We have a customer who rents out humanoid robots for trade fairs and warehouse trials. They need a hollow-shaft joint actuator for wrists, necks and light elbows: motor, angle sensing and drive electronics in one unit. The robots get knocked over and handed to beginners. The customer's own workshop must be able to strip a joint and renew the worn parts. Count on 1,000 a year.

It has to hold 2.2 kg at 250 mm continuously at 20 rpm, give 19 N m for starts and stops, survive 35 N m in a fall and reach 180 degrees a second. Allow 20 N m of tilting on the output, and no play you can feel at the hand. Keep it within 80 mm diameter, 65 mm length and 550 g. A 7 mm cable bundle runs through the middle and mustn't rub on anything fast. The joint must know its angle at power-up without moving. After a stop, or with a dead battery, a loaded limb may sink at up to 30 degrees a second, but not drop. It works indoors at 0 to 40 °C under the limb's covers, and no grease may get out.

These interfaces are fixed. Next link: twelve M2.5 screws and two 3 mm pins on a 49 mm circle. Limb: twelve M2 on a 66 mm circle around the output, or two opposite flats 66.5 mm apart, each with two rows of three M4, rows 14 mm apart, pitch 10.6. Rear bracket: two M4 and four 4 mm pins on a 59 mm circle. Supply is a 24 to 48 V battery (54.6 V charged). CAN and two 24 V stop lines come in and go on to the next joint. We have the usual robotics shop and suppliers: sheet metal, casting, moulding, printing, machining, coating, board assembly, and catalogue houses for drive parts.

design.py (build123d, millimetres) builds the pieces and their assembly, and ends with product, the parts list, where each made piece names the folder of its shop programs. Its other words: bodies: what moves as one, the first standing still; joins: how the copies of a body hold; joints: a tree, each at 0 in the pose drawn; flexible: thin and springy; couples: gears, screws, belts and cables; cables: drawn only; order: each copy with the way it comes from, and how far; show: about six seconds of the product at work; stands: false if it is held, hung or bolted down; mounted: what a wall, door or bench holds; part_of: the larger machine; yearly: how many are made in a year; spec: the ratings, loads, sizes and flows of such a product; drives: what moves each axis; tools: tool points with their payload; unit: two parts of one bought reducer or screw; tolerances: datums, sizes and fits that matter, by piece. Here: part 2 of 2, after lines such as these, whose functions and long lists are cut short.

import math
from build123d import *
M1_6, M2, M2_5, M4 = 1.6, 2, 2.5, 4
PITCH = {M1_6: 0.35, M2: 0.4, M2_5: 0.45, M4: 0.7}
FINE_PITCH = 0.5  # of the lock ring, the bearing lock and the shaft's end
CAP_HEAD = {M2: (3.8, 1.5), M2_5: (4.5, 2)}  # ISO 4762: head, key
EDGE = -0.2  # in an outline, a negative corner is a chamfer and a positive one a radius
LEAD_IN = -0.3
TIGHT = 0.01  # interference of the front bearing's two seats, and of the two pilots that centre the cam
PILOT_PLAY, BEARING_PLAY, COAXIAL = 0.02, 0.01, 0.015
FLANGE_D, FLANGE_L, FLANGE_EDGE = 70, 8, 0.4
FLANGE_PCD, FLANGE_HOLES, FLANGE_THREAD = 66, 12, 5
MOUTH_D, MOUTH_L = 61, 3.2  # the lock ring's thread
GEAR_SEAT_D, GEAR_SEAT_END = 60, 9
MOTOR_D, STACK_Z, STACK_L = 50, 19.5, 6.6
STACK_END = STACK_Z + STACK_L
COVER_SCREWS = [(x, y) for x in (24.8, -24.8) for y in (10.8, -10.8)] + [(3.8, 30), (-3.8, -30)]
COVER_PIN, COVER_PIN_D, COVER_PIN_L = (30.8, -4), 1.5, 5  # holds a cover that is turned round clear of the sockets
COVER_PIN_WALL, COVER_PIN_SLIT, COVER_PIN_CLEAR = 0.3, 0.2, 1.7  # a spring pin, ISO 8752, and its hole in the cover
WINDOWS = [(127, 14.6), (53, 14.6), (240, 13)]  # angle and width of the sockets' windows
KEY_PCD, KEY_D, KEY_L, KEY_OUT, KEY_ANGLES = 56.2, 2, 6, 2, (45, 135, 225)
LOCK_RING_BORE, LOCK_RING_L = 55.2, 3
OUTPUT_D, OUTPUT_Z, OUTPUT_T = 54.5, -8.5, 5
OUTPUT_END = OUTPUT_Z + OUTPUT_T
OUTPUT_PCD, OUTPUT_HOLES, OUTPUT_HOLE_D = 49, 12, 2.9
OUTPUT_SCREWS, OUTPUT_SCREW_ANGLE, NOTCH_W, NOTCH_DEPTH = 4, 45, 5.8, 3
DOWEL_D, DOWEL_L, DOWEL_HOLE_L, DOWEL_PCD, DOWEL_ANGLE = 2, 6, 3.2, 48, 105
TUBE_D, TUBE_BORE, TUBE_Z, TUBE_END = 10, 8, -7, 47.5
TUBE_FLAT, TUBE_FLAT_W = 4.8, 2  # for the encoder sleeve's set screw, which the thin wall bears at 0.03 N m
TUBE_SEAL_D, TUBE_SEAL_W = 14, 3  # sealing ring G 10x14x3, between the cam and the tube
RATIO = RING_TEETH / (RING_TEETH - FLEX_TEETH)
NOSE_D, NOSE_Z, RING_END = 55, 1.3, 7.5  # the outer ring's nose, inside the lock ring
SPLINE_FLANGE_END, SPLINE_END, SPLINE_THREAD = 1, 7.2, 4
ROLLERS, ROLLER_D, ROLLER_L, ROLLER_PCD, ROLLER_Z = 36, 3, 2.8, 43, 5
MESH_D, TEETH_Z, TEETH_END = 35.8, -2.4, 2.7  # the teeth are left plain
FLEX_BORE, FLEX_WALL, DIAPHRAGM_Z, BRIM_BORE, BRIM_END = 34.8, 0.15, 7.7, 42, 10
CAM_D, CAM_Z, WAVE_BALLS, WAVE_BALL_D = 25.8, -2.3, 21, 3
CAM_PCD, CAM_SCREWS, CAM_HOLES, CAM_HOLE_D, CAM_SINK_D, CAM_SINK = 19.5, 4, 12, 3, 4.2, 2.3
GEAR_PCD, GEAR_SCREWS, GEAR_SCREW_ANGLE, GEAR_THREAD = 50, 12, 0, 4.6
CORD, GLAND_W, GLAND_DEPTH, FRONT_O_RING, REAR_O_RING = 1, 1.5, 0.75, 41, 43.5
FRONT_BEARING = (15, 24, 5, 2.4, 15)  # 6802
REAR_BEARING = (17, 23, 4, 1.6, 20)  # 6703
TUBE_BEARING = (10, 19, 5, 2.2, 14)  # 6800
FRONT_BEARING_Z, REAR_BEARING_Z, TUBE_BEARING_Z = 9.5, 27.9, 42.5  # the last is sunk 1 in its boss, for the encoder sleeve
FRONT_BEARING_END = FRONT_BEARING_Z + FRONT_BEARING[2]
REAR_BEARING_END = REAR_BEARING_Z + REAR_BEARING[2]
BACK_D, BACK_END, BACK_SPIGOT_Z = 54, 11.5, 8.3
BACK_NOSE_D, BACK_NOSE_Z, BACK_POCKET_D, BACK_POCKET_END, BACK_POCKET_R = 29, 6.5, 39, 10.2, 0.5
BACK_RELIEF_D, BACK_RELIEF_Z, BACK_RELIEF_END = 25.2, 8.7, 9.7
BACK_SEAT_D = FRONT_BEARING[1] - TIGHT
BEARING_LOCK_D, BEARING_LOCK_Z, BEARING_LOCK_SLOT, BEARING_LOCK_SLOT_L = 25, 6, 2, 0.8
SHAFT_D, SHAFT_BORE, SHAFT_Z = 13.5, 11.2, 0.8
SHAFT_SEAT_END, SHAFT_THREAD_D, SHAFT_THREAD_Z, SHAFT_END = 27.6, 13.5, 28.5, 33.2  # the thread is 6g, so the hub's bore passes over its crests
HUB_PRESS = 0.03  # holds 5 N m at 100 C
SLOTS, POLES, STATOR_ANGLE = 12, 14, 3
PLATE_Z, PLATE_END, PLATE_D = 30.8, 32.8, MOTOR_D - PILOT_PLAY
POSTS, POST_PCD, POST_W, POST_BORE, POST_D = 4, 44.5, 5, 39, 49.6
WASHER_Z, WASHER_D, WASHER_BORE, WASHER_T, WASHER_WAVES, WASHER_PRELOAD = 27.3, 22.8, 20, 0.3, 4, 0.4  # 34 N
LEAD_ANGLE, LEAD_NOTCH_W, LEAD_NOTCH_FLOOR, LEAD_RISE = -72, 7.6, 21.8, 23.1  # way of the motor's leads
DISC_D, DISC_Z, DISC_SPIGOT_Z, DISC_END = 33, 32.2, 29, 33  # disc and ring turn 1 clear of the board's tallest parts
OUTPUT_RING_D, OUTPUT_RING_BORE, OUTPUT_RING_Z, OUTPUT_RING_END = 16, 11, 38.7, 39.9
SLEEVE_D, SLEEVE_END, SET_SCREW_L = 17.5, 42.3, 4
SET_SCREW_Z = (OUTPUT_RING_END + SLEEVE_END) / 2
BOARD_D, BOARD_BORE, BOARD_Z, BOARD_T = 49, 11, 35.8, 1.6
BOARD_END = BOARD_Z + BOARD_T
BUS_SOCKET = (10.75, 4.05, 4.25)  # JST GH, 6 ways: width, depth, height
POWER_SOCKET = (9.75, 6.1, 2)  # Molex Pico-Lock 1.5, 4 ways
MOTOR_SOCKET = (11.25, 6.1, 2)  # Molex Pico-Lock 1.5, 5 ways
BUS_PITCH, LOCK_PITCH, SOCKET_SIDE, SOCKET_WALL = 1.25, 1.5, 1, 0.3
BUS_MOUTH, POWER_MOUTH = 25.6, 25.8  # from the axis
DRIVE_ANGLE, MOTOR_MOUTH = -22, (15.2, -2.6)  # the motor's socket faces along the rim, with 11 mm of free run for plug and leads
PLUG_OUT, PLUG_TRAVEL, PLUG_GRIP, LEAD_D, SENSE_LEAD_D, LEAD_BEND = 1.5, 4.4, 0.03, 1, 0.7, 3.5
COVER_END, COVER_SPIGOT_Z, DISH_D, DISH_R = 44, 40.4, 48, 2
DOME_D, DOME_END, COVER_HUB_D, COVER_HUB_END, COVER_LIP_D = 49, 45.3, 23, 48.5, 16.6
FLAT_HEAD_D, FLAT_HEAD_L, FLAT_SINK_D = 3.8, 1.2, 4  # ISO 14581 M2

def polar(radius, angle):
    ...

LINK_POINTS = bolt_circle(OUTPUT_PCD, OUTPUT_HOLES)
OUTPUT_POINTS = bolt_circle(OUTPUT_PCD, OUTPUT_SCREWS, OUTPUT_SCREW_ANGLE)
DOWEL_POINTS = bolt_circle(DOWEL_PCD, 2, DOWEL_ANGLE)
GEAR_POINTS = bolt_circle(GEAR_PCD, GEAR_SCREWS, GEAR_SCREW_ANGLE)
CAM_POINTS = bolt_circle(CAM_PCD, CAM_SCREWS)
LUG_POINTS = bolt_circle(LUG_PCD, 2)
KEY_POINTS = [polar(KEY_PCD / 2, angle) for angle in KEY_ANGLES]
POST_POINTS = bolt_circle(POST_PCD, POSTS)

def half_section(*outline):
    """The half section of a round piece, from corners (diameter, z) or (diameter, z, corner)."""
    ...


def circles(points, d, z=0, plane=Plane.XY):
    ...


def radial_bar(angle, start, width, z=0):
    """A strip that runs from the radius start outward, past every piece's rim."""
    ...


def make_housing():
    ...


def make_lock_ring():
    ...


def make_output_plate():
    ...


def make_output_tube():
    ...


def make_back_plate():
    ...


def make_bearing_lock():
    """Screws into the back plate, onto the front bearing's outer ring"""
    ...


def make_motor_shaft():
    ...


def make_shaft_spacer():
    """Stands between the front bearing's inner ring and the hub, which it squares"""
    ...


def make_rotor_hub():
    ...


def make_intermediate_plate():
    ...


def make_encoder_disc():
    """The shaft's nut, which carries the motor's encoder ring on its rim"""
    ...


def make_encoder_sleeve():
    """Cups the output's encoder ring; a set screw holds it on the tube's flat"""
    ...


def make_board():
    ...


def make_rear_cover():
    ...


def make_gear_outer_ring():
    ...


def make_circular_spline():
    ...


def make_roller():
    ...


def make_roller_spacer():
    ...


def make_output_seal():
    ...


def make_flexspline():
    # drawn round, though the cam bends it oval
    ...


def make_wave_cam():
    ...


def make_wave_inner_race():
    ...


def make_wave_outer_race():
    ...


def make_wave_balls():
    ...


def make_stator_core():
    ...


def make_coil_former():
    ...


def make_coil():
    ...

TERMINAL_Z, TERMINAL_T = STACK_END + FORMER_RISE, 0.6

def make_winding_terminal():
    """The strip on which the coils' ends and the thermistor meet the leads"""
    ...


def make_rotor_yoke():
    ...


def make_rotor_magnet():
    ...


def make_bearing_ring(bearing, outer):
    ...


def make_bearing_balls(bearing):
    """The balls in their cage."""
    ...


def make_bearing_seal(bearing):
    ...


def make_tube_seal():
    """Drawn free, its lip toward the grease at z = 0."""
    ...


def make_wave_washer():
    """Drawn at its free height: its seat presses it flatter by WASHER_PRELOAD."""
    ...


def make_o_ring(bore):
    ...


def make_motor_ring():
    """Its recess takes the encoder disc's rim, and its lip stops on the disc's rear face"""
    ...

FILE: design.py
def make_output_ring():
    with BuildPart() as ring:
        revolve(half_section((OUTPUT_RING_BORE, OUTPUT_RING_Z, EDGE), (OUTPUT_RING_D, OUTPUT_RING_Z), (OUTPUT_RING_D, OUTPUT_RING_END),
                             (OUTPUT_RING_BORE, OUTPUT_RING_END)), Axis.Z)
    return ring.part


def make_dowel(d, length):
    with BuildPart() as dowel:
        extrude(circles([(0, 0)], d), length)
        chamfer(dowel.edges().filter_by(GeomType.CIRCLE), -LEAD_IN)
    return dowel.part


def make_spring_pin():
    """Drawn as it sits, sprung to its hole's size."""
    with BuildPart() as pin:
        bore = COVER_PIN_D - 2 * COVER_PIN_WALL
        revolve(half_section((bore, 0), (COVER_PIN_D, 0, EDGE), (COVER_PIN_D, COVER_PIN_L, EDGE), (bore, COVER_PIN_L)), Axis.Z)
        extrude(radial_bar(0, bore / 4, COVER_PIN_SLIT), COVER_PIN_L, mode=Mode.SUBTRACT)
    return pin.part


def make_cap_screw(size, length):
    head, key = CAP_HEAD[size]
    with BuildPart() as screw:
        revolve(half_section((0, -length), (size, -length, -size / 8), (size, 0), (head, 0), (head, size, -size / 10), (0, size)), Axis.Z)
        with BuildSketch(Plane.XY.offset(size)):
            RegularPolygon(key / 2, 6, major_radius=False)
        extrude(amount=-0.55 * size, mode=Mode.SUBTRACT)
    return screw.part


def make_set_screw():
    with BuildPart() as screw:
        revolve(half_section((0, -SET_SCREW_L), (M1_6, -SET_SCREW_L, EDGE), (M1_6, 0), (0, 0)), Axis.Z)
        with BuildSketch():  # key 0.7
            RegularPolygon(0.35, 6, major_radius=False)
        extrude(amount=-1.2, mode=Mode.SUBTRACT)
    return screw.part


def make_cover_screw(length=6):
    cone = (FLAT_HEAD_D - M2) / 2
    with BuildPart() as screw:
        revolve(half_section((0, -length), (M2, -length, EDGE), (M2, -FLAT_HEAD_L), (FLAT_HEAD_D, cone - FLAT_HEAD_L), (FLAT_HEAD_D, 0), (0, 0)), Axis.Z)
        with BuildSketch():  # Torx T6
            Circle(0.87)
            with PolarLocations(0.95, 6):
                Circle(0.32, mode=Mode.SUBTRACT)
        extrude(amount=-0.6, mode=Mode.SUBTRACT)
    return screw.part


def socket_room(socket):
    """Depth, width and height of the room that takes the plug."""
    width, depth, height = socket
    return 0.7 * depth, width - 2 * SOCKET_SIDE, height - 2 * SOCKET_WALL


def make_socket(socket, ways=0, pitch=0):
    """A side-entry socket on z = 0, its mouth at the origin and toward +X; an empty one shows its blades."""
    width, depth, height = socket
    room = socket_room(socket)
    with BuildPart() as body:
        Box(depth, width, height, align=(Align.MAX, Align.CENTER, Align.MIN))
        with Locations((0, 0, height / 2)):
            Box(*room, align=(Align.MAX, Align.CENTER, Align.CENTER), mode=Mode.SUBTRACT)
            Box(room[0], width - SOCKET_SIDE, room[2] / 2, align=(Align.MAX, Align.CENTER, Align.MAX), mode=Mode.SUBTRACT)  # keyways
        if ways:
            with Locations((-room[0], 0, height / 2)), GridLocations(0, pitch, 1, ways):
                Box(room[0] - 0.8, 0.3, 0.7, align=(Align.MIN, Align.CENTER, Align.CENTER))
    return body.part


def make_motor_plug():
    depth, width, height = socket_room(MOTOR_SOCKET)
    with BuildPart() as plug:
        with Locations((-depth, 0, MOTOR_SOCKET[2] / 2)):
            Box(depth + PLUG_OUT, width + PLUG_GRIP, height + PLUG_GRIP, align=(Align.MIN, Align.CENTER, Align.CENTER))
            Box(depth + PLUG_OUT, width + SOCKET_SIDE, height / 2, align=(Align.MIN, Align.CENTER, Align.MAX))  # keys
    return plug.part


AXIS_HEIGHT, PAD_CLOCK = FLANGE_D / 2, 45
JOINT = Location(Plane((0, 0, AXIS_HEIGHT), (0, *polar(1, PAD_CLOCK)), (1, 0, 0)))


def at(z=0, point=(0, 0), angle=0, flip=False):
    """A place in the joint: moved to the point at station z, then turned about the axis by angle."""
    return JOINT * Rot(0, 0, angle) * Location((*point, z), (180 * flip, 0, 0))


MOTOR_SOCKET_PLACE = at(BOARD_END, MOTOR_MOUTH, DRIVE_ANGLE) * Rot(0, 0, -90)
SET_SCREW_ANGLE = WINDOWS[2][0]  # a key reaches it through the window, over the low power socket


if __name__ == "__main__":
    roller, spacer, dowel, key_pin = make_roller(), make_roller_spacer(), make_dowel(DOWEL_D, DOWEL_L), make_dowel(KEY_D, KEY_L)
    former, coil, magnet = make_coil_former(), make_coil(), make_rotor_magnet()
    screw_m2x5, screw_m2x8, cover_screw = make_cap_screw(M2, 5), make_cap_screw(M2, 8), make_cover_screw()
    screw_m25x5, screw_m25x6 = make_cap_screw(M2_5, 5), make_cap_screw(M2_5, 6)
    bus_socket, bearing_seal = make_socket(BUS_SOCKET, 6, BUS_PITCH), make_bearing_seal(FRONT_BEARING)
    rear_seal = make_bearing_seal(REAR_BEARING)
    assembly = Compound(children=[
        at() * make_housing(),  # Housing-1
        *[at(GEAR_SEAT_END + KEY_OUT - KEY_L, p) * key_pin for p in KEY_POINTS],  # Key pin
        at(COVER_END - COVER_PIN_L, COVER_PIN) * make_spring_pin(),  # Cover pin-1
        at() * make_lock_ring(),  # Lock ring-1
        at() * make_output_plate(),  # Output plate-1
        at(angle=SET_SCREW_ANGLE) * make_output_tube(),  # Output tube-1
        *[at(OUTPUT_Z + NOTCH_DEPTH, p, flip=True) * screw_m25x5 for p in OUTPUT_POINTS],  # Output screw
        *[at(OUTPUT_END - DOWEL_L / 2, p) * dowel for p in DOWEL_POINTS],  # Dowel
        at(OUTPUT_END + GLAND_DEPTH - CORD / 2) * make_o_ring(FRONT_O_RING),  # Front O-ring-1
        at() * make_gear_outer_ring(),  # Gear outer ring-1
        at() * make_circular_spline(),  # Circular spline-1
        *[at(ROLLER_Z, (ROLLER_PCD / 2, 0), 360 * k / ROLLERS) * Rot(0, 45 * (-1) ** k, 0) * roller for k in range(ROLLERS)],  # Crossed roller
        *[at(ROLLER_Z, (ROLLER_PCD / 2, 0), 360 * (k + 0.5) / ROLLERS) * spacer for k in range(ROLLERS)],  # Roller spacer
        at() * make_output_seal(),  # Output seal-1
        at() * make_flexspline(),  # Flexspline-1
        at() * make_wave_cam(),  # Wave generator cam-1
        at() * make_wave_inner_race(),  # Wave generator inner race-1
        at() * make_wave_balls(),  # Wave generator balls-1
        at() * make_wave_outer_race(),  # Wave generator outer race-1
        at(CAM_Z) * make_tube_seal(),  # Tube seal-1
        at() * make_motor_shaft(),  # Motor shaft-1
        *[at(CAM_Z + CAM_SINK, p, flip=True) * screw_m2x5 for p in CAM_POINTS],  # Cam screw
        at() * make_back_plate(),  # Back plate-1
        at(BRIM_END - GLAND_DEPTH + CORD / 2) * make_o_ring(REAR_O_RING),  # Rear O-ring-1
        *[at(BACK_END, p) * screw_m2x8 for p in GEAR_POINTS],  # Gear screw
        at(FRONT_BEARING_Z) * make_bearing_ring(FRONT_BEARING, outer=True),  # Front bearing outer ring-1
        at(FRONT_BEARING_Z) * make_bearing_ring(FRONT_BEARING, outer=False),  # Front bearing inner ring-1
        at(FRONT_BEARING_Z) * make_bearing_balls(FRONT_BEARING),  # Front bearing balls-1
        *[at(z) * bearing_seal for z in (FRONT_BEARING_Z + 0.5, FRONT_BEARING_END - 0.5)],  # Front bearing seal
        at() * make_bearing_lock(),  # Bearing lock-1
        at() * make_shaft_spacer(),  # Shaft spacer-1
        at(angle=STATOR_ANGLE) * make_stator_core(),  # Stator core-1
        *[at(angle=STATOR_ANGLE + 360 * k / SLOTS) * former for k in range(SLOTS)],  # Coil former
        *[at(angle=STATOR_ANGLE + 360 * k / SLOTS) * coil for k in range(SLOTS)],  # Stator coil
        at(angle=LEAD_ANGLE) * make_winding_terminal(),  # Winding terminal-1
        at() * make_rotor_yoke(),  # Rotor yoke-1
        *[at(angle=360 * (k + 0.5) / POLES) * magnet for k in range(POLES)],  # Rotor magnet
        at() * make_rotor_hub(),  # Rotor hub-1
        at() * make_intermediate_plate(),  # Intermediate plate-1
        *[at(PLATE_END, p) * screw_m25x6 for p in LUG_POINTS],  # Plate screw
        at((WASHER_Z + REAR_BEARING_Z) / 2) * make_wave_washer(),  # Wave washer-1
        at(REAR_BEARING_Z) * make_bearing_ring(REAR_BEARING, outer=True),  # Rear bearing outer ring-1
        at(REAR_BEARING_Z) * make_bearing_ring(REAR_BEARING, outer=False),  # Rear bearing inner ring-1
        at(REAR_BEARING_Z) * make_bearing_balls(REAR_BEARING),  # Rear bearing balls-1
        *[at(z) * rear_seal for z in (REAR_BEARING_Z + 0.5, REAR_BEARING_END - 0.5)],  # Rear bearing seal
        at() * make_encoder_disc(),  # Encoder disc-1
        at() * make_motor_ring(),  # Motor encoder ring-1
        at(angle=SET_SCREW_ANGLE) * make_encoder_sleeve(),  # Encoder sleeve-1
        at(SET_SCREW_Z, (TUBE_FLAT + SET_SCREW_L, 0), SET_SCREW_ANGLE) * Rot(0, 90, 0) * make_set_screw(),  # Set screw-1
        at() * make_output_ring(),  # Output encoder ring-1
        at(BOARD_Z) * make_board(),  # Driver board-1
        *[at(BOARD_END, (BUS_MOUTH, 0), angle) * bus_socket for angle, _ in WINDOWS[:2]],  # Bus socket
        at(BOARD_END, (POWER_MOUTH, 0), WINDOWS[2][0]) * make_socket(POWER_SOCKET, 4, LOCK_PITCH),  # Power socket-1
        MOTOR_SOCKET_PLACE * make_socket(MOTOR_SOCKET),  # Motor socket-1
        MOTOR_SOCKET_PLACE * make_motor_plug(),  # Motor plug-1
        *[at(BOARD_END, p) * screw_m25x6 for p in POST_POINTS],  # Board screw
        at() * make_rear_cover(),  # Rear cover-1
        at(TUBE_BEARING_Z) * make_bearing_ring(TUBE_BEARING, outer=True),  # Tube bearing outer ring-1
        at(TUBE_BEARING_Z) * make_bearing_ring(TUBE_BEARING, outer=False),  # Tube bearing inner ring-1
        at(TUBE_BEARING_Z) * make_bearing_balls(TUBE_BEARING),  # Tube bearing balls-1
        at(TUBE_END - 0.5) * make_bearing_seal(TUBE_BEARING),  # Tube bearing seal-1
        *[at(COVER_END, p) * cover_screw for p in COVER_SCREWS],  # Cover screw
    ])


def copies(name, count):
    return [f"{name}-{k + 1}" for k in range(count)]


def bearing_parts(name):
    return [f"{name} bearing {part}-1" for part in ("outer ring", "inner ring", "balls")]


def female_threads(points, size, start, end):
    return [{"male": False, "d": size, "pitch": PITCH[size], "from": [x, y, start], "to": [x, y, end]} for x, y in points]


def fine_thread(male, d, start, end):
    return [{"male": male, "d": d, "pitch": FINE_PITCH, "from": [0, 0, start], "to": [0, 0, end]}]


def fit(d, z, size, **more):
    """The tolerance of a round face about the axis, at station z."""
    return {"at": [0, d / 2, z], "size": size, **more}


def radial(angle, length=1):
    return [0, *polar(length, PAD_CLOCK + angle)]


def motor_lead(way, d, colour):
    """From the winding's terminal strip through the notches of plate and board, and in an arch down into the plug.
    It is long enough for the plug to lie outside the housing's rim while plate and board go in."""
    across, along = (way - 3) * LOCK_PITCH, radial(DRIVE_ANGLE + 90)
    foot, knee = (at(z, (LEAD_RISE, across), LEAD_ANGLE).position for z in (TERMINAL_Z + TERMINAL_T, BOARD_END))
    crest = knee + (Vector(REAR) + Vector(along)) * LEAD_BEND
    plug = (MOTOR_SOCKET_PLACE * Pos(PLUG_OUT, across, MOTOR_SOCKET[2] / 2)).position
    route = [(foot, REAR), (knee, REAR), (crest, along), (plug, along)]
    return {"d": d, "finish": f"{colour} plastic", "through": [["frame", list(point), heading] for point, heading in route]}


FRONT, REAR = [-1, 0, 0], [1, 0, 0]
GEAR = "strain wave reducer, size 14, short hat type, 100:1, with crossed roller bearing"
MOTOR = "frameless motor 50 x 14, 12 slots, 14 poles, 48 V 60 W, 0.1 Nm rated, 0.3 Nm peak, with thermistor"
BEARING_6802, BEARING_6703, BEARING_6800 = "ball bearing 6802-2RS C3 15x24x5", "ball bearing 6703-2RS 17x23x4", "ball bearing 6800-RS 10x19x5"
WAVE_GENERATOR = [f"Wave generator {part}-1" for part in ("cam", "inner race", "balls", "outer race")]
GEAR_PARTS = ["Gear outer ring-1", "Circular spline-1", "Output seal-1", "Flexspline-1", *WAVE_GENERATOR,
              *copies("Crossed roller", ROLLERS), *copies("Roller spacer", ROLLERS)]
STATOR = ["Stator core-1", "Winding terminal-1", *copies("Coil former", SLOTS), *copies("Stator coil", SLOTS)]
ROTOR = ["Rotor yoke-1", *copies("Rotor magnet", POLES)]
KEY_PINS = copies("Key pin", len(KEY_ANGLES))
RATED_NM, PEAK_NM, MOMENTARY_NM = 5.4, 19, 35

product = {
    "name": "Humanoid joint actuator, strain wave size 14",
    "yearly": 1000,
    "part_of": "humanoid robot",
    "stands": False,
    "mounted": ["Housing-1"],
    "pieces": {
        "Housing": {"folder": "housing", "material": "aluminium 6061-T6", "finish": "aluminium", "threads": fine_thread(False, MOUTH_D, 0, MOUTH_L)},
        "Lock ring": {"folder": "lock_ring", "material": "alloy steel 42CrMo4", "finish": "nickel", "threads": fine_thread(True, MOUTH_D, 0, LOCK_RING_L)},
        "Output plate": {"folder": "output_plate", "material": "aluminium 7075-T6", "finish": "aluminium"},
        "Output tube": {"folder": "output_tube", "material": "aluminium 7075-T6", "finish": "aluminium"},
        "Back plate": {"folder": "back_plate", "material": "aluminium 7075-T6", "finish": "aluminium",
                       "threads": fine_thread(False, BEARING_LOCK_D, BACK_NOSE_Z, BACK_RELIEF_Z)},
        "Bearing lock": {"folder": "bearing_lock", "material": "aluminium 7075-T6", "finish": "aluminium",
                         "threads": fine_thread(True, BEARING_LOCK_D, BEARING_LOCK_Z, FRONT_BEARING_Z)},
        "Motor shaft": {"folder": "motor_shaft", "material": "alloy steel 42CrMo4", "finish": "nickel",
                        "threads": fine_thread(True, SHAFT_THREAD_D, SHAFT_END, SHAFT_THREAD_Z)},
        "Shaft spacer": {"folder": "shaft_spacer", "material": "aluminium 7075-T6", "finish": "aluminium"},
        "Rotor hub": {"folder": "rotor_hub", "material": "aluminium 7075-T6", "finish": "aluminium"},
        "Intermediate plate": {"folder": "intermediate_plate", "material": "aluminium 6061-T6", "finish": "aluminium"},
        "Encoder disc": {"folder": "encoder_disc", "material": "aluminium 7075-T6", "finish": "aluminium",
                         "threads": fine_thread(False, SHAFT_THREAD_D, DISC_SPIGOT_Z, DISC_END)},
        "Encoder sleeve": {"folder": "encoder_sleeve", "material": "aluminium 6061-T6", "finish": "aluminium"},
        "Driver board": {"folder": "driver_board", "material": "FR4", "finish": "#e2682c plastic"},
        "Rear cover": {"folder": "rear_cover", "material": "aluminium 6061-T6", "finish": "aluminium"},
        "Gear outer ring": {"bought": GEAR, "material": "steel", "finish": "steel", "grams": 51,
                            "threads": female_threads(GEAR_POINTS, M2, RING_END, RING_END - GEAR_THREAD)},
        "Circular spline": {"bought": GEAR, "material": "steel", "finish": "steel", "grams": 57,
                            "threads": female_threads(OUTPUT_POINTS + LINK_POINTS, M2_5, OUTPUT_END, OUTPUT_END + SPLINE_THREAD)},
        "Crossed roller": {"bought": GEAR, "material": "steel", "finish": "chrome", "grams": 0.155},
        "Roller spacer": {"bought": GEAR, "material": "PA6", "finish": "white plastic", "grams": 0.003},
        "Output seal": {"bought": GEAR, "material": "rubber NBR", "finish": "black rubber", "grams": 0.4},
        "Flexspline": {"bought": GEAR, "material": "steel", "finish": "steel", "grams": 23},
        "Wave generator cam": {"bought": GEAR, "material": "steel", "finish": "steel", "grams": 11},
        "Wave generator inner race": {"bought": GEAR, "material": "steel", "finish": "steel", "grams": 2.3},
        "Wave generator balls": {"bought": GEAR, "material": "steel", "finish": "chrome", "grams": 2.4},
        "Wave generator outer race": {"bought": GEAR, "material": "steel", "finish": "steel", "grams": 3},
        "Stator core": {"bought": MOTOR, "material": "electrical steel M270-35A", "finish": "steel", "grams": 35},  # insulated 0.35 sheets, drawn as one
        "Coil former": {"bought": MOTOR, "material": "PA6-GF30", "finish": "black plastic", "grams": 0.3},
        "Stator coil": {"bought": MOTOR, "material": "copper", "finish": "copper", "grams": 1.8},
        "Winding terminal": {"bought": MOTOR, "material": "PA6-GF30", "finish": "black plastic", "grams": 0.2},
        "Rotor yoke": {"bought": MOTOR, "material": "steel", "finish": "steel", "grams": 7.6},
        "Rotor magnet": {"bought": MOTOR, "material": "NdFeB", "finish": "nickel", "grams": 0.37},
        "Front bearing outer ring": {"bought": BEARING_6802, "material": "steel", "finish": "steel", "grams": 3.6},
        "Front bearing inner ring": {"bought": BEARING_6802, "material": "steel", "finish": "steel", "grams": 2.6},
        "Front bearing balls": {"bought": BEARING_6802, "material": "steel", "finish": "chrome", "grams": 0.9},
        "Front bearing seal": {"bought": BEARING_6802, "material": "rubber NBR", "finish": "black rubber", "grams": 0.1},
        "Rear bearing outer ring": {"bought": BEARING_6703, "material": "steel", "finish": "steel", "grams": 2},
        "Rear bearing inner ring": {"bought": BEARING_6703, "material": "steel", "finish": "steel", "grams": 1.6},
        "Rear bearing balls": {"bought": BEARING_6703, "material": "steel", "finish": "chrome", "grams": 0.4},
        "Rear bearing seal": {"bought": BEARING_6703, "material": "rubber NBR", "finish": "black rubber", "grams": 0.05},
        "Tube bearing outer ring": {"bought": BEARING_6800, "material": "steel", "finish": "steel", "grams": 3},
        "Tube bearing inner ring": {"bought": BEARING_6800, "material": "steel", "finish": "steel", "grams": 1.9},
        "Tube bearing balls": {"bought": BEARING_6800, "material": "steel", "finish": "chrome", "grams": 0.7},
        "Tube bearing seal": {"bought": BEARING_6800, "material": "rubber NBR", "finish": "black rubber", "grams": 0.1},
        "Tube seal": {"bought": "rotary lip seal G 10x14x3", "material": "rubber NBR", "finish": "black rubber", "grams": 0.5},
        "Wave washer": {"bought": "wave washer for a 23 bearing seat, 0.3 thick", "material": "spring steel", "finish": "blackened steel", "grams": 0.2, "flexible": True},
        "Front O-ring": {"bought": f"ORING {FRONT_O_RING}x{CORD}", "material": "rubber NBR"},
        "Rear O-ring": {"bought": f"ORING {REAR_O_RING}x{CORD}", "material": "rubber NBR"},
        "Motor encoder ring": {"bought": "bonded magnet ring 37 x 32 x 1.3, stepped bore, 14 poles on the face", "material": "NdFeB", "finish": "dark grey plastic",
                               "grams": 1.8},
        "Output encoder ring": {"bought": "magnet ring N42SH 16 x 11 x 1.2, diametral", "material": "NdFeB", "finish": "nickel", "grams": 0.95},
        "Bus socket": {"bought": "connector socket JST GH SM06B-GHS-TB", "material": "PA6", "finish": "black plastic", "grams": 0.3},
        "Power socket": {"bought": "connector socket Molex Pico-Lock 504050-0491", "material": "PA6", "finish": "black plastic", "grams": 0.2},
        "Motor socket": {"bought": "connector socket Molex Pico-Lock 504050-0591", "material": "PA6", "finish": "black plastic", "grams": 0.2},
        "Motor plug": {"bought": "connector plug Molex Pico-Lock 504051-0501", "material": "PA6", "finish": "black plastic", "grams": 0.2},
        "Dowel": {"bought": f"ISO2338 {DOWEL_D}x{DOWEL_L}"},
        "Key pin": {"bought": f"ISO2338 {KEY_D}x{KEY_L}"},
        "Cover pin": {"bought": f"slotted spring pin ISO 8752 {COVER_PIN_D}x{COVER_PIN_L}", "material": "spring steel", "finish": "blackened steel", "grams": 0.04},
        # all screws, both threaded rings and the encoder disc go in with medium threadlocker
        "Set screw": {"bought": f"ISO4026 M{M1_6}x{SET_SCREW_L}", "finish": "stainless steel"},
        "Output screw": {"bought": "ISO4762 M2.5x5", "finish": "stainless steel"},
        "Cam screw": {"bought": "ISO4762 M2x5"},
        "Gear screw": {"bought": "ISO4762 M2x8"},
        "Plate screw": {"bought": "ISO4762 M2.5x6", "finish": "stainless steel"},
        "Board screw": {"bought": "ISO4762 M2.5x6", "finish": "stainless steel"},
        "Cover screw": {"bought": "countersunk Torx screw ISO 14581 M2x6", "material": "steel", "finish": "stainless steel", "grams": 0.17,
                        "threads": [{"male": True, "d": M2, "pitch": PITCH[M2], "from": [0, 0, -FLAT_HEAD_L], "to": [0, 0, -6]}]},
    },
    "bodies": {
        "frame": ["Housing-1"],
        "output": ["Output plate-1", "Output tube-1", "Circular spline-1", "Front O-ring-1", *copies("Output screw", OUTPUT_SCREWS), *copies("Dowel", 2),
                   "Encoder sleeve-1", "Set screw-1", "Output encoder ring-1", "Tube bearing inner ring-1"],
        "rotor": ["Motor shaft-1", *WAVE_GENERATOR, *copies("Cam screw", CAM_SCREWS), "Front bearing inner ring-1", "Shaft spacer-1", "Rotor hub-1", *ROTOR,
                  "Rear bearing inner ring-1", "Encoder disc-1", "Motor encoder ring-1", "Tube seal-1"],
    },
    "joins": [
        # dowels are m6 in H7, drawn size on size
        *[[pin, ring, "press"] for pin in KEY_PINS for ring in ("Gear outer ring-1", "Flexspline-1")],
        *[[pin, "Output plate-1", "press"] for pin in copies("Dowel", 2)],
        ["Cover pin-1", "Housing-1", "press"],
        ["Tube seal-1", "Wave generator cam-1", "press"],
        ["Output tube-1", "Output plate-1", "press"],
        ["Back plate-1", "Flexspline-1", "press"],
        ["Motor shaft-1", "Wave generator cam-1", "press"],
        ["Front bearing outer ring-1", "Back plate-1", "press"],  # an M6 seat between lip and bearing lock; with both rings tight, the bearing has C3 clearance
        ["Front bearing inner ring-1", "Motor shaft-1", "press"],
        ["Stator core-1", "Housing-1", "glue"],
        ["Rotor yoke-1", "Rotor hub-1", "glue"],
        ["Rotor hub-1", "Motor shaft-1", "press"],
        ["Motor encoder ring-1", "Encoder disc-1", "glue"],
        ["Output encoder ring-1", "Encoder sleeve-1", "glue"],
        *[[socket, "Driver board-1", "solder"] for socket in (*copies("Bus socket", 2), "Power socket-1", "Motor socket-1")],
        ["Motor plug-1", "Motor socket-1", "press"],  # it holds by two side latches, which are left off
        ["Tube bearing outer ring-1", "Rear cover-1", "glue"],  # a weak retaining compound, so that the workshop can press the bearing out
    ],
    "joints": [  # neither has a stop: the limb's controller sets the limits
        {"name": "output", "type": "hinge", "on": "frame", "moves": "output", "at": [ROLLER_Z, 0, AXIS_HEIGHT], "axis": REAR},
        {"name": "rotor", "type": "hinge", "on": "frame", "moves": "rotor", "at": [STACK_Z, 0, AXIS_HEIGHT], "axis": REAR},
    ],
    # The wave generator drives the circular spline through the standing flexspline
    "couples": [{"follows": "rotor", "drive": "output", "ratio": RATIO, "between": ["Wave generator outer race-1", "Circular spline-1"], "unit": True}],
    "drives": [{"joint": "output", "by": ["Stator core-1", "Rotor yoke-1"], "rated": RATED_NM, "peak": PEAK_NM, "speed": 180, "brake": False}],
    # The payload is rated at 250 mm on the next link, where it takes the rated torque; the point stands on the output face
    "tools": [{"on": "Output plate-1", "at": [OUTPUT_Z, 0, AXIS_HEIGHT], "payload_kg": 2.2}],
    # VBUS: 24 to 48 V (54.6 charged) from the robot's battery, through the power socket J3 (two 3 A contacts a pole), the 5 A fuse F1 and the
    # soft start Q9 (1 A of inrush, so the leads don't ring). D1 stands off 58 V and clamps at 94; all that hangs on VBUS is rated 100 V.
    # It takes 0.5 A rated at 48 V and 3.3 A at most at 24 V; the top speed needs 32 V. Braking feeds the battery; if that is cut off,
    # the controller's comparator shorts the winding at 58 V, and the copper takes the energy.
    # +12V: from VBUS by the step-down converter U11, 0.12 A of 0.4, for the gate driver and U3.
    # +5V: from +12V by U3, 0.2 A of 0.6, for the CAN transceiver. U8 makes +3V3 of it for controller, gates and encoder chips, U9 +3V3A for sensing.
    # Motor: 0.85 A rms rated, 2.8 A rms at peak torque; gate driver U2, MOSFETs Q1 to Q6, socket J4 ways 1 to 3, the three thick leads (AWG 24).
    # Winding thermistor: the two thin leads, J4 ways 4 and 5, to an analogue input of the controller U1.
    # Encoders: U5 reads the motor's ring, U6 and U7 the output's. They face their rings from the board, so they need no cable.
    # CAN and two 24 V stop lines come in at J1 and go on at J2. The robot's stop button opens both. The controller ramps down at once; 0.1 s later
    # U12 and U13, each on its own, block its PWM. That cuts the drive and shorts the winding, so that the rated load sinks at under 20 degrees a second.
    # There is no holding brake and no fan: the 12 W lost at the rated load leave by the housing's ribs and pads. The limb's own cables pass through the tube.
    "cables": [motor_lead(1, LEAD_D, "yellow"), motor_lead(2, LEAD_D, "blue"), motor_lead(3, LEAD_D, "red"),
               motor_lead(4, SENSE_LEAD_D, "black"), motor_lead(5, SENSE_LEAD_D, "white")],
    # For service no bond is broken but the weak one of the tube's bearing, when that is renewed. With cover and encoder sleeve off, the output plate draws out with its tube;
    # with board, encoder disc and lock ring off as well, the reducer draws out with its rotor.
    "order": [
        {"put": ["Housing-1"]},
        {"put": ["Cover pin-1"], "from": REAR, "travel": 10},
        {"put": STATOR, "from": REAR, "travel": 40},
        {"group": "reducer", "steps": [
            {"put": GEAR_PARTS},
            {"put": KEY_PINS, "from": REAR, "travel": 10},  # the gear's maker reams their holes with the flexspline centred
            {"put": ["Rear O-ring-1"], "from": REAR, "travel": 10},
            {"group": "input", "steps": [
                {"put": ["Back plate-1"]},
                {"put": bearing_parts("Front") + copies("Front bearing seal", 2), "from": FRONT, "travel": 15},
                {"put": ["Bearing lock-1"], "from": FRONT, "travel": 10},
                {"put": ["Motor shaft-1"], "from": FRONT, "travel": 35},
                {"put": ["Shaft spacer-1"], "from": REAR, "travel": 25},
                {"group": "rotor", "steps": [{"put": ["Rotor hub-1"]}, {"put": ROTOR, "from": FRONT, "travel": 15}]},
                {"put": ["@rotor"], "from": REAR, "travel": 20}]},
            {"put": ["@input"], "from": REAR, "travel": 20},
            {"put": copies("Gear screw", GEAR_SCREWS), "from": REAR, "travel": 35},
            {"put": copies("Cam screw", CAM_SCREWS), "from": FRONT, "travel": 15},
            {"put": ["Tube seal-1"], "from": FRONT, "travel": 10}]},
        {"put": ["@reducer"], "from": FRONT, "travel": 45},  # a guide rod through the shaft keeps the magnets off the stator
        {"put": ["Lock ring-1"], "from": FRONT, "travel": 15},
        {"put": ["Intermediate plate-1"], "from": REAR, "travel": 30},
        {"put": copies("Plate screw", 2), "from": REAR, "travel": 25},
        {"put": ["Wave washer-1"], "from": REAR, "travel": 25},

        {"put": bearing_parts("Rear") + copies("Rear bearing seal", 2), "from": REAR, "travel": 25},  # a push fit, js6, on the hub
        {"group": "motor encoder", "steps": [{"put": ["Encoder disc-1"]}, {"put": ["Motor encoder ring-1"], "from": REAR, "travel": 10}]},
        {"put": ["@motor encoder"], "from": REAR, "travel": 25},
        {"put": ["Front O-ring-1"], "from": FRONT, "travel": 10},
        {"group": "output", "steps": [
            {"put": ["Output plate-1"]},  # face down on the press's anvil
            {"put": copies("Dowel", 2), "from": REAR, "travel": 10},
            {"put": ["Output tube-1"], "from": REAR, "travel": 15}]},
        {"put": ["@output"], "from": FRONT, "travel": 60},  # a fitting sleeve leads the tube's flat and step through the seal
        {"put": copies("Output screw", OUTPUT_SCREWS), "from": FRONT, "travel": 15},
        {"group": "board", "steps": [
            {"put": ["Driver board-1"]},
            {"put": [*copies("Bus socket", 2), "Power socket-1", "Motor socket-1"], "from": REAR, "travel": 10}]},
        {"put": ["@board"], "from": REAR, "travel": 25},
        {"put": copies("Board screw", POSTS), "from": REAR, "travel": 20},
        {"put": ["Motor plug-1"], "path": [radial(DRIVE_ANGLE - 90, PLUG_TRAVEL), [15, 0, 0]]},
        {"group": "output encoder", "steps": [{"put": ["Encoder sleeve-1"]}, {"put": ["Output encoder ring-1"], "from": FRONT, "travel": 10}]},
        {"put": ["@output encoder"], "from": REAR, "travel": 15},
        {"put": ["Set screw-1"], "from": radial(SET_SCREW_ANGLE), "travel": 30},
        {"group": "cover", "steps": [{"put": ["Rear cover-1"]}, {"put": [*bearing_parts("Tube"), "Tube bearing seal-1"], "from": FRONT, "travel": 15}]},
        {"put": ["@cover"], "from": REAR, "travel": 25},
        {"put": copies("Cover screw", len(COVER_SCREWS)), "from": REAR, "travel": 15},
    ],
    # The fits that centre the rigid cam in the gear, and those that are pressed on the motor shaft; each band is on the size as drawn
    "tolerances": {
        "Housing": {"features": [fit(GEAR_SEAT_D, ROLLER_Z, "JS6"), fit(MOTOR_D, REAR_BEARING_END, "H6", position=COAXIAL)]},
        "Intermediate plate": {"features": [fit(PLATE_D, REAR_BEARING_END, [-0.01, 0.02]),
                                            fit(REAR_BEARING[1] + BEARING_PLAY, PLATE_Z, "JS6", position=COAXIAL)]},
        "Back plate": {"features": [fit(BRIM_BORE + TIGHT, GEAR_SEAT_END, "js6"), fit(BACK_SEAT_D, BACK_END, "JS6")]},
        "Motor shaft": {"features": [fit(TUBE_SEAL_D + TIGHT, (SHAFT_Z + TEETH_END) / 2, "js6"), fit(FRONT_BEARING[0] + TIGHT, BACK_END, [-0.01, 0.002]),
                                     fit(SHAFT_D + HUB_PRESS, STACK_END, "js6")]},
        "Rotor hub": {"features": [fit(SHAFT_D, STACK_END, "JS6"), fit(REAR_BEARING[0], PLATE_Z, "js6")]},
    },
    "show": [{"move": {"output": 180}, "seconds": 1.8}, {"move": {"output": -90}, "seconds": 2.6}, {"move": {"output": 0}, "seconds": 1.4}],
    "spec": {
        "size": [COVER_HUB_END - OUTPUT_Z, FLANGE_D, FLANGE_D],
        "grams": 486,
        "volts": 48,
        "watts": 80,  # the drive's limit, for seconds at peak torque; 23 at the rated torque and 20 rpm
        "mates": [["Output plate-1", f"PCD {OUTPUT_PCD}"], ["Housing-1", f"PCD {FLANGE_PCD}"]],
        "loads": [{"joint": "output", "newton_metres": MOMENTARY_NM}],
    },
}
